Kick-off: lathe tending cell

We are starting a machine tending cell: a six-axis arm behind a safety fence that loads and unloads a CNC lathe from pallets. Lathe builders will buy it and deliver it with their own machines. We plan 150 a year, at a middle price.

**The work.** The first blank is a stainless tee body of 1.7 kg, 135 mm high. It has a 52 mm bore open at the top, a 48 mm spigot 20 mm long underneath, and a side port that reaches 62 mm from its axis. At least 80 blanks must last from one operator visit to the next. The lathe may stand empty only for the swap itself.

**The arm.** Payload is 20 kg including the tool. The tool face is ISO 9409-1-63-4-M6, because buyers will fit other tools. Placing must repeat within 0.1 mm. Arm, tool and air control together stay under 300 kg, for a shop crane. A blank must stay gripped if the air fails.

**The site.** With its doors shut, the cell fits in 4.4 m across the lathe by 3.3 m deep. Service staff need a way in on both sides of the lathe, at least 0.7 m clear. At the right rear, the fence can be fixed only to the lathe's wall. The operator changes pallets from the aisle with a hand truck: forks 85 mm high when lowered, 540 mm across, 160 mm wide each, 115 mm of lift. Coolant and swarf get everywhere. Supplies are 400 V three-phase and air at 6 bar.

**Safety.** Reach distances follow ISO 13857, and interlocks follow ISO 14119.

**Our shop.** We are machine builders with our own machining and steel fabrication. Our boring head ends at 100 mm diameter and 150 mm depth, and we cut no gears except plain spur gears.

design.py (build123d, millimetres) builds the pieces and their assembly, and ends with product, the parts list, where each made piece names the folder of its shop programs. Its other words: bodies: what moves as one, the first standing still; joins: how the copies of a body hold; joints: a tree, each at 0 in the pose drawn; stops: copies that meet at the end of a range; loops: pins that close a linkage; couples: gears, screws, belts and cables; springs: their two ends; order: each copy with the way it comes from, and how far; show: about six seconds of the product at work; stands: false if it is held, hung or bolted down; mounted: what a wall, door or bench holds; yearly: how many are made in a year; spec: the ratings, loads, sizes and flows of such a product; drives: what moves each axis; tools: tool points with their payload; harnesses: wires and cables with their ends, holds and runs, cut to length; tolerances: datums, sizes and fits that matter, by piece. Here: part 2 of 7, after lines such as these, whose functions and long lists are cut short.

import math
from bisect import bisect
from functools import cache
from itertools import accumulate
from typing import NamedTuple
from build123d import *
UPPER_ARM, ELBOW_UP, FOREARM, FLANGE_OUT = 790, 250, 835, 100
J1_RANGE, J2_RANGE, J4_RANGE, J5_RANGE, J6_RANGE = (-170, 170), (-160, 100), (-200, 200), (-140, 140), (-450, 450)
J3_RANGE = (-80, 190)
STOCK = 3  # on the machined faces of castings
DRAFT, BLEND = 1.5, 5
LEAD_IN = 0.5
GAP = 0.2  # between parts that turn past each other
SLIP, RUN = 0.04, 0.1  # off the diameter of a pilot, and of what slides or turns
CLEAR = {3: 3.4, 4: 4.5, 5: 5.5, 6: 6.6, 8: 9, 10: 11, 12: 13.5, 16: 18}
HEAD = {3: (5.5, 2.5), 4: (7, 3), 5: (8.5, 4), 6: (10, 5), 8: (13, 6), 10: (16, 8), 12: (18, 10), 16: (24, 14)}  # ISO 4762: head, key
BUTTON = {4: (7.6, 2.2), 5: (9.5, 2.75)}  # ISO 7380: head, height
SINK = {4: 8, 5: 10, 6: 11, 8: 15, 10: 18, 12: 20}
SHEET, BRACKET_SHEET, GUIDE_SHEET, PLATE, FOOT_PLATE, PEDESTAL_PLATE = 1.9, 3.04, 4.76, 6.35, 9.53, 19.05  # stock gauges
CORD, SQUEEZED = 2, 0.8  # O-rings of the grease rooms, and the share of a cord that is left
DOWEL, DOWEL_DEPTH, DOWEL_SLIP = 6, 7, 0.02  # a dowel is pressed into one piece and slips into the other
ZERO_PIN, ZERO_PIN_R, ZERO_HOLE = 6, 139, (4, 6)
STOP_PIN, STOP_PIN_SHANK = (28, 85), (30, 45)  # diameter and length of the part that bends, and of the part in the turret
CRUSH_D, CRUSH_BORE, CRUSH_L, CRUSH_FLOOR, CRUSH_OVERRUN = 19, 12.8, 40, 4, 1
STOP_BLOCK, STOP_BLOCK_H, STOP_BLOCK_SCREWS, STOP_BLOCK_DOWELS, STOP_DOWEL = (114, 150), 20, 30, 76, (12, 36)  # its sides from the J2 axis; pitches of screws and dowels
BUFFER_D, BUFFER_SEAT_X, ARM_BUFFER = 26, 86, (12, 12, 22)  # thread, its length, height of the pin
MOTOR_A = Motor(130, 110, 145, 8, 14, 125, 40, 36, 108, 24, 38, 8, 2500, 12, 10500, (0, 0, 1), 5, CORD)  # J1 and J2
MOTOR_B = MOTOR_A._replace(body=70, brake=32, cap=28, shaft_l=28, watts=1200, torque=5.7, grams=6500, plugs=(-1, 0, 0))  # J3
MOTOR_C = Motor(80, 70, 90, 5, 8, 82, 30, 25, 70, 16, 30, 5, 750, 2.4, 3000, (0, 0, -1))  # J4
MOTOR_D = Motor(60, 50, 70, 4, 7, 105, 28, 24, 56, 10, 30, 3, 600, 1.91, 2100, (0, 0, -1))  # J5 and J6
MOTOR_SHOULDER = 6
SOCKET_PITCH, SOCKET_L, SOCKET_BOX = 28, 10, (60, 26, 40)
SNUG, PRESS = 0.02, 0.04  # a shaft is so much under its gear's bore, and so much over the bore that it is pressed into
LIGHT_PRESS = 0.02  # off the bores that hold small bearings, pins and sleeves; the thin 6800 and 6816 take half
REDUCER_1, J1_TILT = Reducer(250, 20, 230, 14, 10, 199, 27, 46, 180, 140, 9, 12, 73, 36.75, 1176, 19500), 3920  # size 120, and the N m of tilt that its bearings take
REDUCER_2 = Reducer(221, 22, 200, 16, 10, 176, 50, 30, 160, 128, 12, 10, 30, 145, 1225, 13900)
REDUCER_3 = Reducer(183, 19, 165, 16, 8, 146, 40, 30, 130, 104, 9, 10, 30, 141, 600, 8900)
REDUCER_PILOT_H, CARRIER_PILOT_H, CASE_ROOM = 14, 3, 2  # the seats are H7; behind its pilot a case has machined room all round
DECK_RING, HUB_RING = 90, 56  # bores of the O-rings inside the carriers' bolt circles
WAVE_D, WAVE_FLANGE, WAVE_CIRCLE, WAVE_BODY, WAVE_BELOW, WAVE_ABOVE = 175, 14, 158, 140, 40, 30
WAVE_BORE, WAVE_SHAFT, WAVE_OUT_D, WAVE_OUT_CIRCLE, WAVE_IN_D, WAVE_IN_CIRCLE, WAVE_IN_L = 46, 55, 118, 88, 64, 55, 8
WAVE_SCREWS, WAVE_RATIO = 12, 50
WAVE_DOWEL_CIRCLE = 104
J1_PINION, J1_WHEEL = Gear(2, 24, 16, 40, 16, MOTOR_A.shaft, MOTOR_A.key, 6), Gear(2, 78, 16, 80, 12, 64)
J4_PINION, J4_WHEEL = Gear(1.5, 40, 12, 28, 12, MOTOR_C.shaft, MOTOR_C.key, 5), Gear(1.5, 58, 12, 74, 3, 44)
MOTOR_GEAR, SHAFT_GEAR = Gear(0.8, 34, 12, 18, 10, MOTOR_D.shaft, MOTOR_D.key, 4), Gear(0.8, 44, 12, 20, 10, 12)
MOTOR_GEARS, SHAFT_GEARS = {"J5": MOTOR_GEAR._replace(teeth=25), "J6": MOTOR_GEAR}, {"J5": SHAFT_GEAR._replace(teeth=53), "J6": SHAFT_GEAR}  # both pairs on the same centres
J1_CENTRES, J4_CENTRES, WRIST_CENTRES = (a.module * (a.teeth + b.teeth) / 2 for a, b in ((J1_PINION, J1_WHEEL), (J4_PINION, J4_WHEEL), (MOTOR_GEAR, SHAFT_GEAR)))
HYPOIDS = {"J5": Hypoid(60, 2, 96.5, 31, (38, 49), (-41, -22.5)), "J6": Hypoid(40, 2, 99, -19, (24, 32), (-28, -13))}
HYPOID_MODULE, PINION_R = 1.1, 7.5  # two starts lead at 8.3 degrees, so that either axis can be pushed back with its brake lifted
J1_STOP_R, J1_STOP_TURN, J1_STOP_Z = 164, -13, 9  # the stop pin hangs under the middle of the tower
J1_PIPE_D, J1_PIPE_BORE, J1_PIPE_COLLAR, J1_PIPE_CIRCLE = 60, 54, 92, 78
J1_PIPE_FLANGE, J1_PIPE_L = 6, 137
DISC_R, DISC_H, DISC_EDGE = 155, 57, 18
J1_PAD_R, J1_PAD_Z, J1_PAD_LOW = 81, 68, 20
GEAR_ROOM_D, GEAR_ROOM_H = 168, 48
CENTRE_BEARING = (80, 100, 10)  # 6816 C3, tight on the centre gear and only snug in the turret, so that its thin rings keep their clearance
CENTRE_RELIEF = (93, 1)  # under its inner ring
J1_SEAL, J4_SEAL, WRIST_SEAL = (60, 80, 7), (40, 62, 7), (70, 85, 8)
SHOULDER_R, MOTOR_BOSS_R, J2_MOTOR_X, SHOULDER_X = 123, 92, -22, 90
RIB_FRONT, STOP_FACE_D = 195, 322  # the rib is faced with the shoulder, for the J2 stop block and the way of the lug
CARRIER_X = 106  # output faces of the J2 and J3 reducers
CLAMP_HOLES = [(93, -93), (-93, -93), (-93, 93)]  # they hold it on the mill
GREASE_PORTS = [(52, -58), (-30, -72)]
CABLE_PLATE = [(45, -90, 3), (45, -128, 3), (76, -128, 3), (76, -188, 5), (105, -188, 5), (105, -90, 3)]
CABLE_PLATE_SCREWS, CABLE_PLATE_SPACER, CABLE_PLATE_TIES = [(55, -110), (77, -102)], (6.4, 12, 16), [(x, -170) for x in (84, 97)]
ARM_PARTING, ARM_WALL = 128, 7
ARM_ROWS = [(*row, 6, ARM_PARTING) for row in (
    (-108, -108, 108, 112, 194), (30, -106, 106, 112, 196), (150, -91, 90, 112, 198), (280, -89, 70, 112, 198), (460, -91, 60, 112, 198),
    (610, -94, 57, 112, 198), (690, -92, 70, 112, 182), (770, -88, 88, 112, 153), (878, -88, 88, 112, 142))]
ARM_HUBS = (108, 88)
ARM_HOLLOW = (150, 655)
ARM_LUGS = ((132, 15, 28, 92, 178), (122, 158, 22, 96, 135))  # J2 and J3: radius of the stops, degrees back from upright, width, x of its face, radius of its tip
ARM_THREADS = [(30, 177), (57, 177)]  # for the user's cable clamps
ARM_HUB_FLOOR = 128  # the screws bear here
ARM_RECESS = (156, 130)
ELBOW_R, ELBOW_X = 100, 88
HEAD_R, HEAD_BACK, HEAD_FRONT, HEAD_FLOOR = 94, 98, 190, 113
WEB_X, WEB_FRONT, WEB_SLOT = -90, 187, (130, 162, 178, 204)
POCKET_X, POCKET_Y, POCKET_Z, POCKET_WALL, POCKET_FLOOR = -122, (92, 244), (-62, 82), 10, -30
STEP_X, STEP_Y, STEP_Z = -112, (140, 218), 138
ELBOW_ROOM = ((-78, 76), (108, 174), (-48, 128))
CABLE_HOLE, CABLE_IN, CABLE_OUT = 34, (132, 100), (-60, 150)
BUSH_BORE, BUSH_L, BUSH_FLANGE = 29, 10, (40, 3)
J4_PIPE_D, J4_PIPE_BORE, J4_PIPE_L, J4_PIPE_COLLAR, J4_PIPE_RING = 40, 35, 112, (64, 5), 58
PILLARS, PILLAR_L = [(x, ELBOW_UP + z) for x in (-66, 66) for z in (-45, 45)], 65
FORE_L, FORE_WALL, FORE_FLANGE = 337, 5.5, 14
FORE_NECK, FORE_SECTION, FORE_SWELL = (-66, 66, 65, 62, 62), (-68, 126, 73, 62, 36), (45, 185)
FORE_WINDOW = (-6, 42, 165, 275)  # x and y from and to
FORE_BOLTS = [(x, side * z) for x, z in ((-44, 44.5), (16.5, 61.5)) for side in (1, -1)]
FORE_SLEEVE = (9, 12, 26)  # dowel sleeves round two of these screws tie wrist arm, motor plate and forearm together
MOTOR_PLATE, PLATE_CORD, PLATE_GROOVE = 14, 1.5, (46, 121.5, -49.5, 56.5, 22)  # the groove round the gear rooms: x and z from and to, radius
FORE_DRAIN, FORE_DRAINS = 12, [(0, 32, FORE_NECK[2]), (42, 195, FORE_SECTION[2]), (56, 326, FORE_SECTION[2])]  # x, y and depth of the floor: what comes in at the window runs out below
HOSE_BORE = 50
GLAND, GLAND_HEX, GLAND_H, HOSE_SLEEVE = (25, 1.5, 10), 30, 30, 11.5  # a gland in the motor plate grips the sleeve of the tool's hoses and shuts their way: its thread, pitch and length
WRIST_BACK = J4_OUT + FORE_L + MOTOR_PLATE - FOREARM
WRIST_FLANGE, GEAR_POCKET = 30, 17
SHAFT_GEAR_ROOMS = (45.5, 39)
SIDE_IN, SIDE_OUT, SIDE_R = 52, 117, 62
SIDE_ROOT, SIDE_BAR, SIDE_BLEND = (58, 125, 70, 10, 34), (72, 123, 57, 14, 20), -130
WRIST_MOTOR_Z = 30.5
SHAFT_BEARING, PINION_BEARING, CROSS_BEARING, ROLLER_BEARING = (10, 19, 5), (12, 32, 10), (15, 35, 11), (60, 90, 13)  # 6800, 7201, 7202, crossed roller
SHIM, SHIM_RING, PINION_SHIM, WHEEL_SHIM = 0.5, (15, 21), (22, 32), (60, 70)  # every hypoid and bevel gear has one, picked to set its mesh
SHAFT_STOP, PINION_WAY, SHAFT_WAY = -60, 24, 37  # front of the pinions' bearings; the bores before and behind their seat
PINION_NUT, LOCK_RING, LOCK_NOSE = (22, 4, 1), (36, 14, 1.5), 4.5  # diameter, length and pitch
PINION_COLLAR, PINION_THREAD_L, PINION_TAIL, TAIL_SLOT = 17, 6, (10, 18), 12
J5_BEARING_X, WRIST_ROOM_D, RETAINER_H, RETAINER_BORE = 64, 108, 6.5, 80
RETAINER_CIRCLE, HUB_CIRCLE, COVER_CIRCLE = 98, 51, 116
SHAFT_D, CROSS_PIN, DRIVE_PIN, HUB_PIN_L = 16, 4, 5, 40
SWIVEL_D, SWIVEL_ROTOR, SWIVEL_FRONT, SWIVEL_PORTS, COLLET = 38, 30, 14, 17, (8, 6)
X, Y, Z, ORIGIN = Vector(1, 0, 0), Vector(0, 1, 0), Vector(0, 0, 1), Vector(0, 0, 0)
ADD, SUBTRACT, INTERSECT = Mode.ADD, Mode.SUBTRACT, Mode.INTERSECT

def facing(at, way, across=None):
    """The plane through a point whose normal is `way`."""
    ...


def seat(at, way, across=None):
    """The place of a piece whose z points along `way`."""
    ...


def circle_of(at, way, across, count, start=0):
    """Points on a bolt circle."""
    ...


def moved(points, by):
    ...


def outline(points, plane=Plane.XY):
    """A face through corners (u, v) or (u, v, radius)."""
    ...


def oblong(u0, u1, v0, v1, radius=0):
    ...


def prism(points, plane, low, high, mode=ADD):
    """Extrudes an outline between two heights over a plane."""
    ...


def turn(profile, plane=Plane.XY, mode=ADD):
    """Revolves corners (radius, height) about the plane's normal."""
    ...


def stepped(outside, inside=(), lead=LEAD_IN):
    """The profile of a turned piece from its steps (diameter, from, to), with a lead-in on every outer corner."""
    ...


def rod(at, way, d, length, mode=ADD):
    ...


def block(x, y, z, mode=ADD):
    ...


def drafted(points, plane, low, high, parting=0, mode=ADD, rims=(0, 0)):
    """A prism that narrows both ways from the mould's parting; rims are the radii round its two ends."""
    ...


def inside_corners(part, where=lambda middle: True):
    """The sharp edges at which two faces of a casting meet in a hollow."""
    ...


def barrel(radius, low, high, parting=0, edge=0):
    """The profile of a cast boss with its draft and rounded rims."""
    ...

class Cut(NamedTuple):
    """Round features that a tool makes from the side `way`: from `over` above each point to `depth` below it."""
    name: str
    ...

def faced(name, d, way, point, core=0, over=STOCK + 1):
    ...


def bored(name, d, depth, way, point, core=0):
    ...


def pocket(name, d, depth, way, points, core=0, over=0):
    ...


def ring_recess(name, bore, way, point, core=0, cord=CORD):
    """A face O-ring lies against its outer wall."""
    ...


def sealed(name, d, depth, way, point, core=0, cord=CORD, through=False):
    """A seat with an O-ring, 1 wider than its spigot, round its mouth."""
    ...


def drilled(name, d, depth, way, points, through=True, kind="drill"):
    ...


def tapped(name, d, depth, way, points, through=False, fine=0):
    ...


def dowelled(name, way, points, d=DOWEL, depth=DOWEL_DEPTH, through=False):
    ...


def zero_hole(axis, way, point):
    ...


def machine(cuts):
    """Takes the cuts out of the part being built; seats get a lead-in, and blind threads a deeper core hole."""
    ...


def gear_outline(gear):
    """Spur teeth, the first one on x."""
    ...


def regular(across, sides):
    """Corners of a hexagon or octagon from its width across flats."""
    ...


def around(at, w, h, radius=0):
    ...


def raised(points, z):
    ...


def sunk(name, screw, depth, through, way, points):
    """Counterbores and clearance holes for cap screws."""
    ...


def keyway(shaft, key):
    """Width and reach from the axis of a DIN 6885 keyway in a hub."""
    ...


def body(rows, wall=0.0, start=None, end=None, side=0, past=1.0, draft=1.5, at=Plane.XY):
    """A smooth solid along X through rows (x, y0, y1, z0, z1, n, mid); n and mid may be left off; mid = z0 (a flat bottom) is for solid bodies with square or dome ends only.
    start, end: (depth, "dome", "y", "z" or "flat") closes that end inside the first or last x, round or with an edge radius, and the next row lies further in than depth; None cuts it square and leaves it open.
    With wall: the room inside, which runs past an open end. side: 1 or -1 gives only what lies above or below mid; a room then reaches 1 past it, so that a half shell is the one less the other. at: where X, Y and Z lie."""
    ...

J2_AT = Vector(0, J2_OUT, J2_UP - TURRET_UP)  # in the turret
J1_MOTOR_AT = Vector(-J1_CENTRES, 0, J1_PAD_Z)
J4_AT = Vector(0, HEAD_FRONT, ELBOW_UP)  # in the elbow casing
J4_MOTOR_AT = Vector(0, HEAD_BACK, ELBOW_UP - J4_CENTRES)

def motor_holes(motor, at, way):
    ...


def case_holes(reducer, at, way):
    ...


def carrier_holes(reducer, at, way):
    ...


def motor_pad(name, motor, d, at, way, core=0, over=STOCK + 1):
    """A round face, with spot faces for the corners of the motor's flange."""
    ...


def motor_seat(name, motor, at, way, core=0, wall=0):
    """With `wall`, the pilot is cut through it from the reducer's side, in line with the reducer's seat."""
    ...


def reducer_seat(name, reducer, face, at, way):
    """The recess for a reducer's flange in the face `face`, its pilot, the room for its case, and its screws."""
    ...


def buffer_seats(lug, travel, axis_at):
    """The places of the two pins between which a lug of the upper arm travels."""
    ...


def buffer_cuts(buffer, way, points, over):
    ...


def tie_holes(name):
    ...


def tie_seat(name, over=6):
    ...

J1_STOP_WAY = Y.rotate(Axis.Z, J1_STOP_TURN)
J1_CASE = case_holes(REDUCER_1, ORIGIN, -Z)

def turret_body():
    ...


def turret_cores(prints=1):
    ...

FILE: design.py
J2_SEAT, J3_SEAT = J2_AT + X * (CARRIER_X - REDUCER_2.above), X * (CARRIER_X - REDUCER_3.above)
J2_MOTOR_AT = J2_AT + X * J2_MOTOR_X
GREASE_HOLES = [Vector(x, y, J1_PAD_Z) for x, y in GREASE_PORTS]
J2_OUTLET = tapped("J2 grease outlet", 6, 30, -X, [J2_MOTOR_AT + Z * 76], True)
CABLE_PLATE_FEET = raised(CABLE_PLATE_SCREWS, J1_PAD_Z - CABLE_PLATE_SPACER[2])
J1_STOP_AT = J1_STOP_WAY * J1_STOP_R + Z * J1_STOP_Z
# The J2 stop block counts from the axis, with x toward the middle of the sector that the lug leaves free; each cup faces the lug squarely
J2_STOP = facing(J2_AT + X * SHOULDER_X, X, Z.rotate(Axis.X, ARM_LUGS[0][1] + sum(J2_RANGE) / 2 + 180))
CRUSH_TURN = 180 - (max(J2_RANGE) - min(J2_RANGE)) / 2 - CRUSH_OVERRUN
CRUSH_SEATS = [Rot(0, 0, side * CRUSH_TURN) * seat((ARM_LUGS[0][0], -side * (ARM_LUGS[0][2] / 2 + CRUSH_L), STOP_BLOCK_H / 2), Y * side) for side in (-1, 1)]
STOP_SCREW_HOLES, STOP_DOWEL_HOLES = ([Vector(sum(STOP_BLOCK) / 2, side * pitch / 2, 0) for side in (-1, 1)] for pitch in (STOP_BLOCK_SCREWS, STOP_BLOCK_DOWELS))
LUG_OVERRUN_AT = J2_AT + X * SHOULDER_X + (Z * (ARM_LUGS[0][4] - 8)).rotate(Axis.X, ARM_LUGS[0][1] + max(J2_RANGE) + 5)
J1_SEAL_Z = GEAR_ROOM_H + CENTRE_BEARING[2] + CENTRE_RELIEF[1]
TURRET_HOLES = [zero_hole("J2", Y, J2_AT + Vector(70, SHOULDER_R, 0))]
TURRET_CUTS = [
    faced("underside", 2 * DISC_R + 4, -Z, ORIGIN, REDUCER_1.pilot - 10),
    *sealed("J1 reducer pilot", REDUCER_1.pilot, REDUCER_1.below + 1, -Z, ORIGIN, REDUCER_1.pilot - 16),
    pocket("gear room", GEAR_ROOM_D, GEAR_ROOM_H - REDUCER_1.below - 1, -Z, [Z * (REDUCER_1.below + 1)]),
    bored("seat of the centre gear's bearing", CENTRE_BEARING[1] - LIGHT_PRESS / 2, CENTRE_BEARING[2], -Z, Z * GEAR_ROOM_H),
    pocket("relief under its inner ring", *CENTRE_RELIEF, -Z, [Z * (GEAR_ROOM_H + CENTRE_BEARING[2])]),
    bored("seat of the pipe seal", J1_SEAL[1], J1_SEAL[2], -Z, Z * J1_SEAL_Z),
    pocket("cable pipe", J1_PIPE_D + 2, 10, -Z, [Z * (J1_SEAL_Z + J1_SEAL[2])]),
    drilled("clamping holes", 6, DISC_H + 1, -Z, raised(CLAMP_HOLES, 0)), dowelled("zero hole of J1", -Z, [-J1_STOP_WAY * ZERO_PIN_R], ZERO_PIN, DISC_H + 1, True),
    tapped("J1 reducer screws", 10, 19, -Z, J1_CASE), pocket("spot face of the stop pin", STOP_PIN_SHANK[0] + 4, 0, -Z, [J1_STOP_AT], over=J1_STOP_Z + 1),
    drilled("seat of the stop pin", *STOP_PIN_SHANK, -Z, [J1_STOP_AT], False, "bore"),
    tapped("grease ports", 6, J1_PAD_Z + 7 - GEAR_ROOM_H, -Z, moved(GREASE_HOLES, Z * (GEAR_ROOM_H - J1_PAD_Z)), True),
    faced("shoulder", STOP_FACE_D, X, J2_AT + X * SHOULDER_X, REDUCER_2.pilot - 10),
    *reducer_seat("J2", REDUCER_2, J2_AT + X * SHOULDER_X, J2_SEAT, X), *tie_seat("turret side"),
    pocket("way of the lug's tip as the cup folds", 60, 0, X, [LUG_OVERRUN_AT], over=STOCK + 1),
    tapped("stop block screws", 12, 22, X, map(J2_STOP.from_local_coords, STOP_SCREW_HOLES)),
    dowelled("stop block dowels", X, map(J2_STOP.from_local_coords, STOP_DOWEL_HOLES), STOP_DOWEL[0] - LIGHT_PRESS, STOP_DOWEL[1] / 2),
    faced("J2 motor pad", 2 * MOTOR_BOSS_R + 4, -X, J2_MOTOR_AT, MOTOR_A.pilot - 20),
    *motor_seat("J2", MOTOR_A, J2_MOTOR_AT, -X, MOTOR_A.pilot - 20, 26), J2_OUTLET,
    *motor_pad("J1", MOTOR_A, 2 * J1_PAD_R + 2, J1_MOTOR_AT, Z, over=8), *motor_seat("J1", MOTOR_A, J1_MOTOR_AT, Z),
    pocket("room for the J1 pinion", 58, J1_PAD_Z - 32, Z, [J1_MOTOR_AT - Z * (MOTOR_A.pilot_h + 1)]),
    pocket("spot faces of the cable plate", 16, 0, Z, CABLE_PLATE_FEET, over=8), tapped("cable plate screws", 6, 14, Z, CABLE_PLATE_FEET),
    pocket("spot faces of the grease ports", 16, 0, Z, GREASE_HOLES, over=8), *(c._replace(over=8 * (c.over > 0)) for c in tie_seat("turret rear"))]


def make_turret():
    with BuildPart() as turret:
        add(turret_body())
        add(turret_cores(), mode=SUBTRACT)
        machine(TURRET_CUTS + TURRET_HOLES)
    return turret.part


def make_cable_plate():
    with BuildPart() as plate:
        prism(CABLE_PLATE, Plane.XY, 0, BRACKET_SHEET)
        machine([drilled("cable plate screws", CLEAR[6], BRACKET_SHEET, -Z, raised(CABLE_PLATE_SCREWS, 0)), drilled("cable tie", 5, BRACKET_SHEET, -Z, raised(CABLE_PLATE_TIES, 0))])
    return plate.part


ARM_PLANE = Plane(ORIGIN, x_dir=Z, z_dir=X)
ARM_LOFT = [(s, -y1, -y0, *rest) for s, y0, y1, *rest in ARM_ROWS]
ARM_ENDS = list(zip((REDUCER_2, REDUCER_3), (ORIGIN, Z * UPPER_ARM), ARM_HUBS, ARM_RECESS))
ARM_RIM, GREASE_BOSS = CARRIER_X - CARRIER_PILOT_H, 18


@cache
def arm_body():
    with BuildPart() as arm:
        add(body(ARM_LOFT, start=(ARM_HUBS[0], "z"), end=(ARM_HUBS[1], "z"), draft=2, at=ARM_PLANE))
        for _, at, radius, _ in ARM_ENDS:
            turn(barrel(radius - 10, ARM_RIM - STOCK, ARM_PARTING - 2, ARM_PARTING - 2), facing(at, X))
            turn([(0, ARM_RIM - STOCK), (GREASE_BOSS, ARM_RIM - STOCK), (GREASE_BOSS - 3, CARRIER_X + 1, 3), (0, CARRIER_X + 1)], facing(at, X), SUBTRACT)
        fillet(inside_corners(arm.part), BLEND)
        for (_, at, hub, _), (_, angle, width, face, tip) in zip(ARM_ENDS, ARM_LUGS):
            lug = facing(at, X, Z.rotate(Axis.X, angle))
            drafted(oblong(hub + 8, tip, -width / 2, width / 2, 4), lug, face, ARM_ROWS[0][3] + ARM_WALL - 1, ARM_ROWS[0][3] + ARM_WALL - 1)
    return arm.part


@cache
def arm_core(prints=1):
    floor, top = ARM_HUB_FLOOR + STOCK, max(row[4] for row in ARM_ROWS) + prints
    with BuildPart() as core:
        add(body(ARM_LOFT[1:-1], ARM_WALL, past=0, at=ARM_PLANE))
        low, high = ARM_HOLLOW
        prism([(floor + 1, 40), (top, 40), (top, UPPER_ARM - 40), (floor + 1, UPPER_ARM - 40), (floor + 1, high),
               (CARRIER_X, high - 50), (CARRIER_X, low + 50), (floor + 1, low)], Plane.XZ, -top, top, INTERSECT)
        for _, at, _, recess in ARM_ENDS:
            rod(at + X * floor, X, recess, top - floor)
    return core.part


ARM_PORTS = tapped("grease ports", 8, ARM_HUB_FLOOR + STOCK - CARRIER_X, X, [at + X * (ARM_HUB_FLOOR + STOCK) for _, at, _, _ in ARM_ENDS], True)
ARM_CUTS = [cut._replace(boss=GREASE_BOSS * (cut.kind != "drill")) for reducer, at, radius, recess in ARM_ENDS for cut in (
    faced("hub", 2 * radius - 12, -X, at + X * ARM_RIM), bored("carrier pilot", reducer.carrier, CARRIER_PILOT_H, -X, at + X * ARM_RIM),
    ring_recess("carrier", HUB_RING, -X, at + X * CARRIER_X),
    drilled("carrier screws", CLEAR[10], ARM_HUB_FLOOR + STOCK - CARRIER_X, -X, carrier_holes(reducer, at + X * CARRIER_X, X)),
    faced("floor of the hub", recess - 4, X, at + X * ARM_HUB_FLOOR, over=STOCK + 0.5))] + [tie_seat("shoulder")[1], tie_seat("elbow")[1]]
ARM_CUTS += [zero_hole(axis, way, at + X * ARM_PARTING + way * (radius - 1)) for axis, way, (_, at, radius, _) in zip(("J2", "J3"), (Y, -Y), ARM_ENDS)]
ARM_CUTS += [tapped("clamp screws", 6, 2 * ARM_WALL, -X, [(ARM_ROWS[0][3], y, z) for y, z in ARM_THREADS], True)]


def make_upper_arm():
    with BuildPart() as arm:
        add(arm_body())
        add(arm_core(), mode=SUBTRACT)
        machine([*ARM_CUTS, ARM_PORTS])
    return arm.part


@cache
def elbow_body():
    high, back = ELBOW_X + STOCK, HEAD_BACK - STOCK
    with BuildPart() as elbow:
        turn([(0, -STOCK), (ELBOW_R - 2, -STOCK), (ELBOW_R + 2.5, 0), (ELBOW_R, high), (0, high)], Plane.YZ)
        turn([(0, back), (HEAD_R, back), (HEAD_R, HEAD_FRONT + STOCK), (0, HEAD_FRONT + STOCK)], facing(Z * ELBOW_UP, Y))
        drafted([(back - 2.5, 60), (WEB_FRONT + 2, 60), (WEB_FRONT + 2, ELBOW_UP), (back - 2.5, ELBOW_UP)], Plane.YZ, WEB_X, ELBOW_X + 1, rims=(BLEND, 0))
        drafted([(0, POCKET_Z[0] - 12), (WEB_FRONT, POCKET_Z[0] + 2, 42), (WEB_FRONT, 100), (HEAD_BACK + 4, 110), (0, 60)], Plane.YZ, -2, ELBOW_X - 1)
        drafted(oblong(*POCKET_Y, *POCKET_Z, 12), Plane.YZ, POCKET_X, 4, rims=(3, 3))
        drafted(oblong(*STEP_Y, 40, STEP_Z, 14), Plane.YZ, STEP_X, 3, rims=(BLEND, 0))
        extrude(outline(oblong(*WEB_SLOT, 12), Plane.YZ.offset(WEB_X - 5)), 17, dir=X, taper=3, mode=SUBTRACT)
        fillet(inside_corners(elbow.part, lambda p: p.X < WEB_X / 2 and POCKET_Z[1] - 5 < p.Z < WEB_SLOT[3] and p.Y < STEP_Y[1] + 1 and abs(p.Z - 165) > 12), 3)
    return elbow.part


J3_BUFFERS = buffer_seats(ARM_LUGS[1], [-end for end in J3_RANGE], ORIGIN)
POCKET_MOUTH = oblong(POCKET_Y[0] + POCKET_WALL + 3, POCKET_Y[1] - POCKET_WALL - 3, POCKET_Z[0] + POCKET_WALL + 3, POCKET_Z[1] - POCKET_WALL - 3, 8)


@cache
def elbow_cores(prints=1):
    with BuildPart() as j3_room:
        low, high, mouth, room = -STOCK - prints, ELBOW_X + STOCK + prints, MOTOR_B.pilot / 2 - 7, REDUCER_3.pilot / 2 - CASE_ROOM - STOCK
        turn([(0, low), (mouth, low), (mouth, 22), (room, 24, 6), (room, high), (0, high)], Plane.YZ)
    with BuildPart() as j4_room:
        rod(Vector(0, HEAD_FLOOR + STOCK, ELBOW_UP), Y, WAVE_BODY - 2 * STOCK, HEAD_FRONT - HEAD_FLOOR + prints)
    with BuildPart() as cable_room:
        x, y, z = ELBOW_ROOM
        prism(oblong(*y, *z, 14), Plane.YZ, *x)
        prism(oblong(y[0], y[0] + 44, z[1] - 30, CABLE_OUT[1] + 18, 10), Plane.YZ, x[0] + 1, CABLE_OUT[0] + 18)
        prism(POCKET_MOUTH, Plane.YZ, POCKET_X - prints, POCKET_FLOOR)
        rod(J3_BUFFERS[1], -X, BUFFER_D, 2 * ARM_BUFFER[1], SUBTRACT)
    return j3_room.part, j4_room.part, cable_room.part


WAVE_SEAT = J4_AT - Y * WAVE_FLANGE
PILLAR_HOLES = [Vector(x, HEAD_BACK, z) for x, z in PILLARS]
J3_OUTLET = tapped("J3 grease outlet", 6, 31, -Y, [(36, -ELBOW_R, 0)], True)
ELBOW_PORTS = [J3_OUTLET, *(tapped("J4 grease port", 6, 26, way, [way * (HEAD_R - 2) + Vector(0, HEAD_FLOOR + 12, ELBOW_UP)], True) for way in (X, -X))]
CABLE_WAYS = (Vector(ELBOW_X - 2, *CABLE_IN), Vector(CABLE_OUT[0], HEAD_BACK, CABLE_OUT[1]))
ELBOW_HOLES = [zero_hole("J3", -Y, (62, -ELBOW_R, 0)), zero_hole("J4", Z, (0, 160, ELBOW_UP + HEAD_R))]


def bush_seat(name, way, at):
    return [pocket(f"spot face of the {name}", BUSH_FLANGE[0] + 2, 0, way, [at], over=6), pocket(name, CABLE_HOLE, BUSH_L + 2, way, [at])]


ELBOW_CUTS = [
    *(pocket("spot face of a grease port", 12, 0, port.way, port.points, over=4) for port in ELBOW_PORTS), *ELBOW_PORTS,
    faced("J3 rim", 2 * ELBOW_R + 6, X, X * ELBOW_X, REDUCER_3.pilot - 10), *reducer_seat("J3", REDUCER_3, X * ELBOW_X, J3_SEAT, X),
    *bush_seat("cable way in", X, CABLE_WAYS[0]), *tie_seat("casing side"), *buffer_cuts(ARM_BUFFER, X, J3_BUFFERS, 5),
    *motor_pad("J3", MOTOR_B, 156, ORIGIN, -X, MOTOR_B.pilot - 20), *motor_seat("J3", MOTOR_B, ORIGIN, -X, MOTOR_B.pilot - 20, 23),
    faced("J4 rim", 2 * HEAD_R + 4, Y, J4_AT, WAVE_BODY - 10),
    pocket("recess of the J4 flange", WAVE_D + 1, WAVE_FLANGE, Y, [J4_AT], WAVE_BODY - 10),
    *sealed("J4 reducer pilot", WAVE_BODY, WAVE_SEAT.Y - HEAD_FLOOR, Y, WAVE_SEAT),
    tapped("J4 reducer screws", 6, 14, Y, circle_of(WAVE_SEAT, Y, WAVE_CIRCLE, WAVE_SCREWS, 15)),
    faced("back of the head", 2 * HEAD_R + 8, -Y, (0, HEAD_BACK, ELBOW_UP), over=6), faced("J4 motor pad", 118, -Y, J4_MOTOR_AT, over=6),
    *motor_seat("J4", MOTOR_C, J4_MOTOR_AT, -Y),
    pocket("room for the J4 pinion", 66, 29, -Y, [J4_MOTOR_AT + Y * 4]),
    bored("seat of the pipe seal", J4_SEAL[1], J4_SEAL[2], -Y, (0, HEAD_BACK, ELBOW_UP)),
    pocket("cable pipe", J4_PIPE_D + 2, 9, -Y, [(0, HEAD_BACK + J4_SEAL[2], ELBOW_UP)]),
    *bush_seat("cable way out", -Y, CABLE_WAYS[1]),
    tapped("pillar screws", 8, 16, -Y, PILLAR_HOLES), tie_seat("casing rear")[1]]


def make_elbow_casing():
    with BuildPart() as elbow:
        add(elbow_body())
        add(elbow_cores(), mode=SUBTRACT)
        machine(ELBOW_CUTS + ELBOW_HOLES)
    return elbow.part


def fore_section(sizes, y, wall=0):
    """A section of forearm or side arm at y; its sides lean in from the parting at z = 0."""
    left, right, half, left_r, right_r = (v + wall * k for v, k in zip(sizes, (1, -1, -1, -1, -1)))
    lean = half * math.tan(math.radians(DRAFT))
    return outline([(right, 0), (right - lean, half, right_r), (left + lean, half, left_r), (left, 0), (left + lean, -half, left_r), (right - lean, -half, right_r)], Plane.XZ.offset(-y))


def flowing(first, last, blend, low, high, wall=0, count=13):
    """Sections from y = low to high that ease from the first shape to the last over `blend`."""
    sections = []
    for k in range(count):
        y = low + (high - low) * k / (count - 1)
        t = min(max((y - blend[0]) / (blend[1] - blend[0]), 0), 1)
        sections.append(fore_section([a + (b - a) * t * t * (3 - 2 * t) for a, b in zip(first, last)], y, wall))
    return sections


@cache
def forearm_body():
    with BuildPart() as arm:
        loft(flowing(FORE_NECK, FORE_SECTION, FORE_SWELL, -CARRIER_PILOT_H - STOCK, FORE_L + STOCK))
    return arm.part


@cache
def forearm_core(prints=1):
    with BuildPart() as core:
        loft(flowing(FORE_NECK, FORE_SECTION, FORE_SWELL, FORE_FLANGE + STOCK, FORE_L + STOCK + prints, FORE_WALL, 15))
        for x, z in FORE_BOLTS:
            out = Vector(x, 0, z).normalized()
            boss = Plane((x, FORE_L - 28, z), x_dir=out, z_dir=Y)
            prism([(-8, -9, 7), (30, -16), (30, 16), (-8, 9, 7)], boss, 0, 28 + STOCK + 2, SUBTRACT)
        rod(Y * (FORE_FLANGE + STOCK + 1), -Y, J4_PIPE_D - 8, FORE_FLANGE + 2 * STOCK + CARRIER_PILOT_H + prints + 1)
        prism(oblong(*FORE_WINDOW, 20), Plane.XY, 30, FORE_SECTION[2] + prints)
    return core.part


def fore_bolts(y):
    return [Vector(x, y, z) for x, z in FORE_BOLTS]


def fore_sleeves(name, way, y, d, depth=DOWEL_DEPTH, through=False):
    return dowelled(name, way, fore_bolts(y)[2:], d, depth, through)


J4_OUTPUT, J4_DOWEL = circle_of(ORIGIN, Y, WAVE_OUT_CIRCLE, WAVE_SCREWS), circle_of(ORIGIN, Y, WAVE_DOWEL_CIRCLE, 1, 180 / WAVE_SCREWS)  # the pilot centres; the dowel only clocks
FOREARM_HOLES = [zero_hole("J4", Z, (0, FORE_FLANGE / 2, FORE_NECK[2])),
                 drilled("drains", FORE_DRAIN, FORE_WALL + 2, -Z, [(x, y, -z) for x, y, z in FORE_DRAINS])._replace(over=2)]
FOREARM_CUTS = [
    faced("rear rim", 140, -Y, -Y * CARRIER_PILOT_H, J4_PIPE_D - 10), bored("pilot of the J4 output", WAVE_OUT_D, CARRIER_PILOT_H, -Y, -Y * CARRIER_PILOT_H, J4_PIPE_D - 10),
    pocket("recess of the pipe's collar", *J4_PIPE_COLLAR, -Y, [ORIGIN], J4_PIPE_D - 10),
    bored("seat of the cable pipe", J4_PIPE_D, FORE_FLANGE + STOCK - J4_PIPE_COLLAR[1], -Y, Y * J4_PIPE_COLLAR[1], J4_PIPE_D - 10)._replace(through=True),
    drilled("J4 output screws", CLEAR[6], FORE_FLANGE + STOCK, -Y, J4_OUTPUT), dowelled("dowel of the J4 output", -Y, J4_DOWEL, DOWEL + RUN),
    Cut("front face", "plane", 210, 0, Y, [Vector(29, FORE_L, 0)], STOCK + 1),
    Cut("spot faces of the J4 output screws", "flat", 24, 0, Y, moved(J4_OUTPUT, Y * FORE_FLANGE), STOCK + 1),
    fore_sleeves("dowel sleeves", Y, FORE_L, FORE_SLEEVE[1] + DOWEL_SLIP), tapped("wrist screws", 8, 22, Y, fore_bolts(FORE_L))]


def make_forearm():
    with BuildPart() as arm:
        add(forearm_body())
        add(forearm_core(), mode=SUBTRACT)
        machine(FOREARM_CUTS + FOREARM_HOLES)
    return arm.part


@cache
def wrist_arm_body():
    front = WRIST_BACK + WRIST_FLANGE
    with BuildPart() as flange:
        extrude(fore_section(FORE_SECTION, WRIST_BACK - STOCK), 2 * WRIST_FLANGE, dir=Y)
        drafted([(-90, WRIST_BACK - 20), (140, WRIST_BACK - 20), (140, front + 2), (-40, front + 2, 40), (-90, front - 18)], Plane.XY, -80, 80, mode=INTERSECT)
    with BuildPart() as arm:
        add(flange.part)
        loft(flowing(SIDE_ROOT, SIDE_BAR, (front - 20, SIDE_BLEND), front - 10, 0, count=9))
        rod(X * (SIDE_IN - STOCK), X, 2 * SIDE_R, SIDE_OUT - SIDE_IN + 2 * STOCK)
    return arm.part


@cache
def wrist_arm_core(prints=1):
    with BuildPart() as core:
        rod(X * (SIDE_IN - STOCK - prints), X, 74, SIDE_OUT - SIDE_IN + 2 * (STOCK + prints))
        rod(X * (J5_BEARING_X + ROLLER_BEARING[2] + STOCK), X, WRIST_ROOM_D - 2 * STOCK, SIDE_OUT - J5_BEARING_X - ROLLER_BEARING[2] + prints)
    return core.part


def wrist_shafts(y):
    return [Vector(h.x, y, h.z) for h in HYPOIDS.values()]


def wrist_motors(y):
    return [Vector(at.X - math.sqrt(WRIST_CENTRES ** 2 - (z - at.Z) ** 2), y, z) for at, z in zip(wrist_shafts(y), (WRIST_MOTOR_Z, -WRIST_MOTOR_Z))]


ROOM_FLOOR = X * (J5_BEARING_X + ROLLER_BEARING[2] - GAP)  # the bearing stands proud, so that its retainer clamps it
J5_RETAINER_HOLES, COVER_HOLES = circle_of(ROOM_FLOOR, X, RETAINER_CIRCLE, 8, 45 / 2), circle_of(X * SIDE_OUT, X, COVER_CIRCLE, 6)
PLATE_TO_ARM = [Vector(x, WRIST_BACK, z) for x, z in ((-52, 0), (101, 63), (101, -63))]
PAIR_BACK = SHAFT_STOP - 2 * PINION_BEARING[2]
LOCK_BACK, LOCK_THREAD = PAIR_BACK - LOCK_RING[1], LOCK_RING[1] - 2
GROOVE_LINE, GROOVE_W = outline(oblong(*PLATE_GROOVE), Plane.XZ.offset(-WRIST_BACK)).outer_wire(), 2
WRIST_ARM_HOLES = [tapped("retainer screws", 4, 9, X, J5_RETAINER_HOLES), zero_hole("J5", Z, (J5_BEARING_X + 4, 0, SIDE_R))]
PINION_SEATS = drilled("seats of the pinions' bearings", PINION_BEARING[1], SHAFT_STOP + SHIM - PAIR_BACK, -Y, wrist_shafts(PAIR_BACK), False, "flat")
J5_SEAT = bored("seat of the J5 bearing", ROLLER_BEARING[1], ROLLER_BEARING[2] - GAP, X, ROOM_FLOOR, 70)

WRIST_ARM_CUTS = [
    faced("seat of the cover", 2 * SIDE_R + 3, X, X * SIDE_OUT, WRIST_ROOM_D - 10, 7),
    bored("gear room", WRIST_ROOM_D, SIDE_OUT - ROOM_FLOOR.X, X, X * SIDE_OUT, 70),
    J5_SEAT, pocket("shoulder", RETAINER_BORE, 5, X, [X * J5_BEARING_X], 70),
    tapped("cover screws", 4, 9, X, COVER_HOLES),
    faced("inner face", 2 * SIDE_R + 3, -X, X * SIDE_IN, 70), bored("seat of the J5 seal", WRIST_SEAL[1], WRIST_SEAL[2], -X, X * SIDE_IN, 70),
    Cut("rear face", "plane", 210, 0, -Y, [Vector(29, WRIST_BACK, 0)], STOCK + 1),
    pocket("hose way", HOSE_BORE, WRIST_FLANGE + 3, -Y, [Y * WRIST_BACK]),
    pocket("rooms for the motor gears", 32, GEAR_POCKET, -Y, wrist_motors(WRIST_BACK)),
    *(pocket("room for a shaft gear", d, GEAR_POCKET, -Y, [at]) for d, at in zip(SHAFT_GEAR_ROOMS, wrist_shafts(WRIST_BACK))),
    drilled("ways for the shafts", SHAFT_WAY, LOCK_BACK - WRIST_BACK - GEAR_POCKET, -Y, wrist_shafts(WRIST_BACK + GEAR_POCKET), False, "flat"),
    tapped("lock rings", LOCK_RING[0], LOCK_THREAD, -Y, wrist_shafts(LOCK_BACK), fine=LOCK_RING[2]),
    PINION_SEATS, drilled("ways for the hypoid pinions", PINION_WAY, 28, -Y, wrist_shafts(SHAFT_STOP + SHIM)),
    fore_sleeves("dowel sleeves", -Y, WRIST_BACK, FORE_SLEEVE[1] - LIGHT_PRESS),
    drilled("wrist screws", CLEAR[8], WRIST_FLANGE + 2, -Y, fore_bolts(WRIST_BACK)), tapped("motor plate screws", 5, 13, -Y, PLATE_TO_ARM),
    pocket("counterbores of the wrist screws", SINK[8], 0, Y, fore_bolts(WRIST_BACK + WRIST_FLANGE - 8), over=11)]


def make_wrist_arm():
    with BuildPart() as arm:
        add(wrist_arm_body())
        add(wrist_arm_core(), mode=SUBTRACT)
        machine(WRIST_ARM_CUTS + WRIST_ARM_HOLES)
        groove = Face(GROOVE_LINE.offset_2d(GROOVE_W / 2)) - Face(GROOVE_LINE.offset_2d(-GROOVE_W / 2))
        extrude(groove, SQUEEZED * PLATE_CORD, dir=Y, mode=SUBTRACT)
    return arm.part


# ======== Hard stops ========
PIN_R, PIN_SHANK_R = STOP_PIN[0] / 2, (STOP_PIN_SHANK[0] + PRESS) / 2
STOP_PIN_PROFILE = [(0, -STOP_PIN[1]), (PIN_R - 1, -STOP_PIN[1]), (PIN_R, 1 - STOP_PIN[1]), (PIN_R, -6, 15), (PIN_SHANK_R, 0),
                    (PIN_SHANK_R, STOP_PIN_SHANK[1] - 2), (PIN_SHANK_R - 1, STOP_PIN_SHANK[1]), (0, STOP_PIN_SHANK[1])]
CRUSH_CUP = [(max(r, CLEAR[6] / 2), z) for r, z in stepped([(CRUSH_D, 0, CRUSH_L)])]
CRUSH_CUP_CUTS = [drilled("hollow", CRUSH_BORE, CRUSH_L - CRUSH_FLOOR, Z, [Z * CRUSH_L], False, "flat")]
STOP_BLOCK_SINK = 13
STOP_BLOCK_CUTS = [*sunk("stop block screws", 12, STOP_BLOCK_SINK, STOP_BLOCK_H, Z, moved(STOP_SCREW_HOLES, Z * STOP_BLOCK_H)),
                   dowelled("stop block dowels", Z, moved(STOP_DOWEL_HOLES, Z * STOP_BLOCK_H), STOP_DOWEL[0] + DOWEL_SLIP, STOP_BLOCK_H, True)]
CRUSH_THREADS = [tapped("cup screw", 6, 11, Plane(place).z_dir, [place.position]) for place in CRUSH_SEATS]


def make_stop_pin():
    with BuildPart() as pin:
        turn(STOP_PIN_PROFILE)
    return pin.part


@cache
def make_crush_cup():
    with BuildPart() as cup:
        turn(CRUSH_CUP)
        machine(CRUSH_CUP_CUTS)
    return cup.part


def stop_block_plan():
    """Its slanted ends are the seats of the cups."""
    (inner, outer), at, along = STOP_BLOCK, CRUSH_SEATS[1].position, X.rotate(Axis.Z, CRUSH_TURN)
    heel, toe = at + along * ((inner - at.X) / along.X), at + along * (CRUSH_D / 2 + 2)
    half = [(outer, heel.Y + 5, 2), (toe.X, toe.Y, 1), (inner, heel.Y, 2)]
    return half + [(x, -y, radius) for x, y, radius in half[::-1]]


def make_stop_block():
    with BuildPart() as stop:
        prism(stop_block_plan(), Plane.XY, 0, STOP_BLOCK_H)
        machine(STOP_BLOCK_CUTS + CRUSH_THREADS)
    return stop.part


# ======== Standard parts ========
@cache
def make_cap_screw(d, length):
    head, key = HEAD[d]
    with BuildPart() as screw:
        turn(stepped([(d, -length, 0), (head, 0, d)], lead=d / 10))
        prism(regular(key, 6), Plane.XY, 0.45 * d, d, SUBTRACT)
    return screw.part


def round_headed(d, length):
    head, height = BUTTON[d]
    turn([(0, -length), (0.4 * d, -length), (d / 2, 0.1 * d - length), (d / 2, 0), (head / 2, 0), (head / 2, height, 0.85 * height), (0, height)])


@cache
def make_button_screw(d, length):
    _, height = BUTTON[d]
    with BuildPart() as screw:
        round_headed(d, length)
        prism(regular(0.6 * d, 6), Plane.XY, 0.4 * height, height, SUBTRACT)
    return screw.part


@cache
def make_one_way_screw(d, length):
    """Its slot drives it in; two ramps lift the screwdriver out when it is turned back."""
    head, height = BUTTON[d]
    with BuildPart() as screw:
        round_headed(d, length)
        block((-head, head), (-d / 8, d / 8), (height / 2, height), SUBTRACT)
        for side in (-1, 1):
            prism([(0, height), (side * d / 8, height / 2), (side * head / 2, height)], Plane.YZ, *sorted((0, side * head)), SUBTRACT)
    return screw.part


@cache
def make_set_screw(d, length):
    with BuildPart() as screw:
        turn(stepped([(d, -length, 0)], lead=d / 10))
        prism(regular(d / 2, 6), Plane.XY, -0.6 * d, 0, SUBTRACT)
    return screw.part


@cache
def make_nut(d, across, height):
    with BuildPart() as nut:
        turn(stepped([(1.16 * across, 0, height)], [(d, 0, height)], lead=0.08 * across))
        prism(regular(across, 6), Plane.XY, 0, height, INTERSECT)
    return nut.part


@cache
def make_dowel(d, length):
    with BuildPart() as pin:
        turn(stepped([(d, 0, length)], lead=d / 10))
    return pin.part


@cache
def make_ring(bore, outside, width, lead=0.2):
    """A bearing's ring, a washer, shim or sleeve, or a clinch standoff."""
    with BuildPart() as ring:
        turn(stepped([(outside, 0, width)], [(bore, 0, width)], lead))
    return ring.part


def make_race(bearing, outer):
    bore, outside, width = bearing
    split = bore + 0.32 * (outside - bore)
    return make_ring(split + RUN, outside, width, 0.6) if outer else make_ring(bore, split, width)


@cache
def make_roller_race(outer):
    """A ring of the crossed roller bearing; the row of rollers is a ridge on the inner one."""
    bore, outside, width = ROLLER_BEARING
    track, roller = (bore + outside) / 4 - 0.4 + 0.25 * outer, 3.5
    rim, edge = outside / 2 if outer else bore / 2, -LEAD_IN if outer else LEAD_IN
    with BuildPart() as ring:
        turn([(track, 0), (track, width / 2 - roller), (track + roller, width / 2), (track, width / 2 + roller), (track, width),
              (rim + edge, width), (rim, width - LEAD_IN), (rim, LEAD_IN), (rim + edge, 0)])
    return ring.part


@cache
def make_seal(shaft, outside, width):
    """A rotary shaft seal with its lip toward +z, drawn a little into its shaft."""
    r, room = shaft / 2, (outside - shaft) / 2
    case = [(0.93, 0), (1, 0.1), (1, 0.9), (0.93, 1), (0.76, 1), (0.72, 0.28)]
    lip = [(0.3, 0.28), (0.36, 0.88), (0.23, 0.95), (-0.02, 0.72), (0.2, 0.28), (0.22, 0)]
    with BuildPart() as seal:
        turn([(r + a * room, b * width) for a, b in case] + [(r + a * width, b * width) for a, b in lip])
    return seal.part


@cache
def make_o_ring(seat_d, cord):
    """As it lies in its groove, squeezed by a fifth."""
    with BuildPart() as ring:
        Torus((seat_d + SQUEEZED * cord) / 2, cord / 2)
    return ring.part


@cache
def make_face_ring(bore, cord):
    with BuildPart() as ring:
        Torus((bore + cord) / 2, cord / 2)
    return ring.part


def make_plate_ring():
    """An O-ring as it lies in the groove round the wrist's gear rooms."""
    line = Pos(Y * SQUEEZED * PLATE_CORD / 2) * GROOVE_LINE
    with BuildPart() as ring:
        sweep(Face(Wire.make_circle(PLATE_CORD / 2, Plane(line @ 0, z_dir=line % 0))), line)
    return ring.part


@cache
def make_pinion_nut():
    d, height, _ = PINION_NUT
    with BuildPart() as nut:
        turn(stepped([(d, -height, -1), (PINION_COLLAR, -1, 0)], [(PINION_BEARING[0], -height, 0)], 0.3))
        with PolarLocations(d / 2, 4):
            Box(3, 3, 2 * height, mode=SUBTRACT)
    return nut.part


@cache
def make_lock_ring():
    """Its nose clamps the outer rings; a tube spanner takes its slots."""
    d, length, _ = LOCK_RING
    with BuildPart() as ring:
        turn(stepped([(d, -length, -LOCK_NOSE), (PINION_BEARING[1] - 0.5, -LOCK_NOSE, 0)], [(PINION_NUT[0] + 3, -length, 0)]))
        with Locations(-Z * length), PolarLocations(d / 2 - 3, 4):
            Box(8, 4, 5, mode=SUBTRACT)
    return ring.part


@cache
def make_buffer(buffer):
    thread, length, height = buffer
    with BuildPart() as pin:
        turn(stepped([(thread, -length, 0), (BUFFER_D, 0, height)], lead=1))
        prism(regular(10, 6), Plane.XY, height - 8, height, SUBTRACT)
    return pin.part


@cache
def make_cable_bush():
    with BuildPart() as bush:
        turn(stepped([(CABLE_HOLE, -BUSH_L, 0), (BUSH_FLANGE[0], 0, BUSH_FLANGE[1])], [(BUSH_BORE, -BUSH_L, BUSH_FLANGE[1])], 1))
    return bush.part


def make_hose_gland():
    thread, _, length = GLAND
    with BuildPart() as gland:
        turn([(0, -length), (thread / 2, -length), (thread / 2, GLAND_H - 18), (GLAND_HEX / 2 - 1, GLAND_H - 18), (GLAND_HEX / 2 - 1, GLAND_H, 6), (0, GLAND_H)])
        for low, high in ((0, 5), (GLAND_H - 18, GLAND_H - 7)):
            prism(regular(GLAND_HEX, 6), Plane.XY, low, high)
        turn(stepped([(18, -length, GLAND_H - 12), (HOSE_SLEEVE, GLAND_H - 12, GLAND_H)], lead=0), mode=SUBTRACT)
    return gland.part


@cache
def make_grease_nipple():
    with BuildPart() as nipple:
        turn([(1, -5.5), (3, -5.5), (3, 3), (2.2, 5), (2.2, 6), (3.25, 7.5), (2, 10.5), (1, 10.5)])
        prism(regular(7, 6), Plane.XY, 0, 3)
    return nipple.part


def collets(points, way, hose):
    """Push-in ports of a bought air unit."""
    for point in points:
        rod(point, way, hose + 4, COLLET[1])
        rod(Vector(point) + way * COLLET[1], -way, hose + GAP, 12, SUBTRACT)


def socket(mouth, way, d):
    """The shell of a round socket on a bought unit."""
    rod(mouth, -way, d, SOCKET_L)
    rod(mouth, -way, d - 3, 1.5, SUBTRACT)


# ======== Motors ========
def rotor_steps(m, play=0):
    """Diameters along the rotor behind its shoulder; with play, the room in which it turns."""
    brake, disc = -m.body - m.brake / 2, -m.body - m.brake - 8
    wide = [(0.55 * m.cap_d, disc - 2, disc), (0.7 * m.square, brake - 3, brake + 3), (0.5 * m.square, 12 - m.body, -m.flange - 4)]
    (_, a0, a1), (_, b0, b1), (_, c0, c1) = wide = [(d + 5 * play, low - play, high + play) for d, low, high in wide]
    journal = m.shaft + 6 + play / 2
    return [wide[0], (10 + play, a1, b0), wide[1], (journal, b1, c0), wide[2], (journal, c1, MOTOR_SHOULDER)]


def motor_room(m):
    turn(stepped(rotor_steps(m, GAP), lead=0), mode=SUBTRACT)


def motor_sockets(m):
    """The mouths of the power and the encoder socket."""
    out, rear = Vector(m.plugs), -m.body - m.brake
    if out == -Z:
        middle = Z * (rear - m.cap - SOCKET_L)
    else:
        middle = Vector(0, m.square / 2 - 1 + SOCKET_BOX[1] / 2, rear + SOCKET_BOX[2 if out.Z else 0] / 2) + out * (SOCKET_BOX[2] / 2 + SOCKET_L)
    return [middle + out.cross(Y) * side * SOCKET_PITCH / 2 for side in (1, -1)]


@cache
def make_stator(m):
    with BuildPart() as stator:
        prism(around((0, 0), m.square, m.square, m.screw + 2), Plane.XY, -m.flange, 0)
        prism(regular(m.square - 2, 8), Plane.XY, -m.body, -m.flange)
        turn(stepped([(m.pilot - SLIP, -1, m.pilot_h)]))
        motor_room(m)
        machine([drilled("flange screws", CLEAR[m.screw], m.flange, Z, motor_holes(m, ORIGIN, Z))])
    return stator.part


@cache
def make_rotor(m):
    key, reach = keyway(m.shaft, m.key)
    with BuildPart() as rotor:
        turn(stepped([*rotor_steps(m), (m.shaft - SNUG, MOTOR_SHOULDER, m.shaft_l)]))
        block((0, reach - GAP), (-key / 2, key / 2), (MOTOR_SHOULDER + 2, m.shaft_l - 2))
        machine(shaft_thread(m))
    return rotor.part


def shaft_thread(m):
    return [tapped("end of the shaft", 6, 16, Z, [Z * m.shaft_l])] if m.shaft > 20 else []


@cache
def make_brake(m):
    out, mouths = Vector(m.plugs), motor_sockets(m)
    with BuildPart() as brake:
        prism(regular(m.square - 2, 8), Plane.XY, -m.body - m.brake, -m.body)
        chamfer(brake.edges().group_by(Axis.Z)[0] + brake.edges().group_by(Axis.Z)[-1], 1)
        motor_room(m)
        if out != -Z:
            front = facing((mouths[0] + mouths[1]) / 2 - out * SOCKET_L, out, out.cross(Y))
            prism(around((0, 0), *SOCKET_BOX[:2]), front, -SOCKET_BOX[2], 0)
            for mouth, d in zip(mouths, (20, 15)):
                socket(mouth, out, d)
    return brake.part


@cache
def make_encoder(m):
    rear = -m.body - m.brake
    with BuildPart() as cap:
        turn([(0, rear - m.cap), (m.cap_d / 2 - 2, rear - m.cap, m.cap_d / 16), (m.cap_d / 2, rear), (0, rear)])
        motor_room(m)
        for mouth, d in zip(motor_sockets(m), (17, 15)) if Vector(m.plugs) == -Z else ():
            socket(mouth, -Z, d)
    return cap.part


# ======== Reducers ========
def make_reducer_case(r):
    with BuildPart() as case:
        turn(stepped([(r.pilot - 8, -r.below, -REDUCER_PILOT_H), (r.pilot - SLIP, -REDUCER_PILOT_H, 0), (r.flange_d, 0, r.flange), (r.pilot, r.flange, r.above - 4)],
                     [(r.carrier + RUN, -r.below, -12), (r.carrier - 24, -12, 4), (r.carrier + RUN, 4, r.above - 4)]))
        machine(sunk("case screws", r.case_screw, r.case_screw + 1, r.flange, Z, case_holes(r, Z * r.flange, Z)))
    return case.part


def carrier_threads(r):
    return [tapped("carrier screws", r.carrier_screw, 2 * r.carrier_screw + 2, Z, carrier_holes(r, Z * r.above, Z))]


def make_reducer_carrier(r):
    with BuildPart() as carrier:
        turn(stepped([(r.carrier - SLIP, 2 - r.below, -12 - GAP), (r.carrier - 24 - 2 * GAP, -12 - GAP, 4 + GAP), (r.carrier - SLIP, 4 + GAP, r.above)], [(r.bore, 2 - r.below, r.above)]))
        machine(carrier_threads(r))
    return carrier.part


INPUT_WEB = 6.5  # from the motor's shaft to the head of the input gear's screw


def make_input_gear(m, r, motor_x):
    """It is keyed on the motor's shaft and reaches through the reducer to the planets; z = 0 is the motor's face."""
    tip, (key, reach) = CARRIER_X - 8 - motor_x, keyway(m.shaft, m.key)
    with BuildPart() as gear:
        turn(stepped([(38, MOTOR_SHOULDER, m.shaft_l + 6), (22, m.shaft_l + 6, tip - 12), (r.bore - 1, tip - 12, tip)],
                     [(m.shaft, MOTOR_SHOULDER, m.shaft_l + 0.5), (CLEAR[6], m.shaft_l + 0.5, m.shaft_l + INPUT_WEB), (12, m.shaft_l + INPUT_WEB, tip)]))
        block((0, reach), (-key / 2, key / 2), (0, m.shaft_l), SUBTRACT)
    return gear.part


def make_centre_gear():
    """The hollow input of the J1 reducer; its sleeve ends at the planets."""
    g = J1_WHEEL
    with BuildPart() as gear:
        extrude(gear_outline(g), g.width)
        turn(stepped([(g.hub, -g.hub_l, -2), (g.hub + 6, -2, g.width), (REDUCER_1.bore - 1, g.width, g.width + 50)]))
        rod(-Z * g.hub_l, Z, g.bore, 100, SUBTRACT)
    return gear.part


WAVE_OUT_THREADS = [tapped("output screws", 6, 12, Z, circle_of(Z * WAVE_ABOVE, Z, WAVE_OUT_CIRCLE, WAVE_SCREWS))]
WAVE_IN_THREADS = [tapped("input screws", 4, 4.5, -Z, circle_of(-Z * (WAVE_BELOW + WAVE_IN_L), -Z, WAVE_IN_CIRCLE, 6))]


def make_wave_housing():
    with BuildPart() as housing:
        turn(stepped([(WAVE_BODY - SLIP, -WAVE_BELOW, 0), (WAVE_D, 0, WAVE_FLANGE), (WAVE_BODY, WAVE_FLANGE, WAVE_ABOVE - 4)],
                     [(WAVE_SHAFT + RUN, -WAVE_BELOW, 2), (WAVE_OUT_D + RUN, 2, WAVE_ABOVE - 4)]))
        machine([drilled("flange screws", CLEAR[6], WAVE_FLANGE, Z, circle_of(Z * WAVE_FLANGE, Z, WAVE_CIRCLE, WAVE_SCREWS))])
    return housing.part


def make_wave_output():
    with BuildPart() as output:
        turn(stepped([(WAVE_OUT_D - SLIP, 2 + GAP, WAVE_ABOVE)], [(WAVE_SHAFT + 1, 2 + GAP, WAVE_ABOVE)]))
        machine([*WAVE_OUT_THREADS, dowelled("dowel", Z, circle_of(Z * WAVE_ABOVE, Z, WAVE_DOWEL_CIRCLE, 1, 180 / WAVE_SCREWS))])
    return output.part


def make_wave_input():
    low, step = -WAVE_BELOW - WAVE_IN_L, -WAVE_BELOW - 2 * GAP
    with BuildPart() as shaft:
        turn(stepped([(WAVE_IN_D - SLIP, low, step), (WAVE_SHAFT, step, WAVE_ABOVE - 1)], [(WAVE_BORE, low, WAVE_ABOVE - 1)]))
        machine(WAVE_IN_THREADS)
    return shaft.part


# ======== Gears and cable pipes ========
def gear_blank(g):
    inside = [(WAVE_IN_D, -g.hub_l, 0), (g.bore, 0, g.width)] if g == J4_WHEEL else [(g.bore, -g.hub_l, g.width)]
    return stepped([(g.hub, -g.hub_l, 0), (g.module * (g.teeth + 2), 0, g.width)], inside)


J4_WHEEL_SINK = 4
GEAR_CUTS = {J4_WHEEL: sunk("wheel screws", 4, J4_WHEEL_SINK, J4_WHEEL.width, Z, circle_of(Z * J4_WHEEL.width, Z, WAVE_IN_CIRCLE, 6)),
             **{g: [drilled("cross pin", CROSS_PIN, g.hub, X, [(g.hub / 2, 0, -g.hub_l / 2)], kind="ream")] for g in SHAFT_GEARS.values()},
             **{g: [tapped("set screw", g.screw, (g.hub - g.bore) / 2 + 1, Y, [(0, g.hub / 2, -g.hub_l / 2)], True)] for g in (J1_PINION, J4_PINION, *MOTOR_GEARS.values())}}


@cache
def make_gear(g):
    with BuildPart() as gear:
        extrude(gear_outline(g), g.width)
        rod(ORIGIN, -Z, g.hub, g.hub_l)
        turn(gear_blank(g), mode=INTERSECT)
        if g.key:
            key, reach = keyway(g.bore, g.key)
            block((0, reach), (-key / 2, key / 2), (-g.hub_l, g.width), SUBTRACT)
        machine(GEAR_CUTS.get(g, []))
    return gear.part


J1_PIPE = stepped([(J1_PIPE_COLLAR, -J1_PIPE_FLANGE, 0), (J1_PIPE_D - SLIP, 0, J1_PIPE_L)], [(J1_PIPE_BORE, -J1_PIPE_FLANGE, J1_PIPE_L)], 1)
J1_PIPE_CUTS = [drilled("collar screws", CLEAR[5], J1_PIPE_FLANGE, -Z, circle_of(-Z * J1_PIPE_FLANGE, -Z, J1_PIPE_CIRCLE, 4, 45))]
J4_PIPE_SEAT = FORE_FLANGE + STOCK
# Its collar is shut in between the forearm and the J4 output, and carries the O-ring that seals the two
J4_PIPE = stepped([(J4_PIPE_D - RUN, -J4_PIPE_L, 0), (J4_PIPE_RING, 0, SQUEEZED * CORD), (J4_PIPE_COLLAR[0] - 2 * RUN, SQUEEZED * CORD, J4_PIPE_COLLAR[1]),
                   (J4_PIPE_D + PRESS, J4_PIPE_COLLAR[1], J4_PIPE_SEAT)], [(J4_PIPE_BORE, -J4_PIPE_L, J4_PIPE_SEAT)], 0.8)


def make_j1_pipe():
    with BuildPart() as pipe:
        turn(J1_PIPE)
        machine(J1_PIPE_CUTS)
    return pipe.part


def make_j4_pipe():
    with BuildPart() as pipe:
        turn(J4_PIPE)
    return pipe.part


# ======== Wrist ========
PLATE_BACK = WRIST_BACK - MOTOR_PLATE
PLATE_SINK = 5.5
WRIST_MOTOR_HOLES = [p for at in wrist_motors(PLATE_BACK) for p in motor_holes(MOTOR_D, at, -Y)]
MOTOR_PLATE_CUTS = [
    *(cut for at in wrist_motors(PLATE_BACK) for cut in sealed("motor pilot", MOTOR_D.pilot, MOTOR_D.pilot_h + 1, -Y, at, cord=MOTOR_D.cord)),
    pocket("ways for the motor gears", 31, MOTOR_PLATE - MOTOR_D.pilot_h - 1, -Y, wrist_motors(PLATE_BACK + MOTOR_D.pilot_h + 1))._replace(through=True),
    tapped("hose gland", GLAND[0], MOTOR_PLATE, Y, [Y * WRIST_BACK], True, GLAND[1]),
    tapped("motor screws", MOTOR_D.screw, 10.5, -Y, WRIST_MOTOR_HOLES), drilled("wrist screws", CLEAR[8], MOTOR_PLATE, -Y, fore_bolts(PLATE_BACK)[:2]),
    *sunk("plate screws", 5, PLATE_SINK, MOTOR_PLATE, -Y, moved(PLATE_TO_ARM, -Y * MOTOR_PLATE)), tapped("cable bracket screws", 5, MOTOR_PLATE, -Y, tie_holes("forearm"), True),
    *(bored("seat of the shaft's bearing", SHAFT_BEARING[1] - LIGHT_PRESS / 2, SHAFT_BEARING[2], Y, at) for at in wrist_shafts(WRIST_BACK)),
    pocket("relief under its inner ring", SHAFT_BEARING[1] - 3, 1, Y, wrist_shafts(WRIST_BACK - SHAFT_BEARING[2])),
    fore_sleeves("dowel sleeves", -Y, PLATE_BACK, FORE_SLEEVE[1] + DOWEL_SLIP, MOTOR_PLATE, True)]


def make_motor_plate():
    with BuildPart() as plate:
        extrude(fore_section(FORE_SECTION, PLATE_BACK), MOTOR_PLATE, dir=Y)
        machine(MOTOR_PLATE_CUTS)
    return plate.part


# A hypoid pinion is held by its own pair of bearings, and counts from their front. Its shaft counts from the wrist arm's rear face,
# and drives it by a cross pin in a slot, so that the arm can grow with heat and leave mesh and preload as they are
TAIL_ROOT = PAIR_BACK - PINION_THREAD_L
TAIL_END = TAIL_ROOT - PINION_TAIL[1]
GEAR_STOP, SHAFT_END = 2 + SHAFT_GEAR.width + SHAFT_GEAR.hub_l, TAIL_ROOT - 1 - WRIST_BACK
SHAFT_PINS = (GEAR_STOP - SHAFT_GEAR.hub_l / 2, TAIL_END + TAIL_SLOT / 2 + 1 - WRIST_BACK)
SHAFT = stepped([(SHAFT_BEARING[0], -SHAFT_BEARING[2], 0), (SHAFT_GEAR.bore - SNUG, 0, GEAR_STOP), (SHAFT_D, GEAR_STOP, SHAFT_END)], lead=0.3)
SHAFT_SOCKET_CUT = drilled("socket of the pinion", PINION_TAIL[0], PINION_TAIL[1] + 1, Z, [Z * SHAFT_END], False, "ream")
SHAFT_CUTS = [drilled("cross pins", CROSS_PIN, SHAFT_D, X, [(SHAFT_D / 2, 0, z) for z in SHAFT_PINS], kind="ream")]


@cache
def make_wrist_shaft():
    with BuildPart() as shaft:
        turn(SHAFT)
        machine([SHAFT_SOCKET_CUT, *SHAFT_CUTS])
    return shaft.part


HYPOID_PITCH, FLANK_SLOPE = math.pi * HYPOID_MODULE, math.tan(math.radians(20))
PINION_TIP, PINION_ROOT, HOB_TIP = (PINION_R + k * HYPOID_MODULE for k in (1, -1.25, 1.25))


def half_thread(radius):
    """Half the thickness of a pinion's thread, along its axis."""
    return HYPOID_PITCH / 4 + (PINION_R - radius) * FLANK_SLOPE
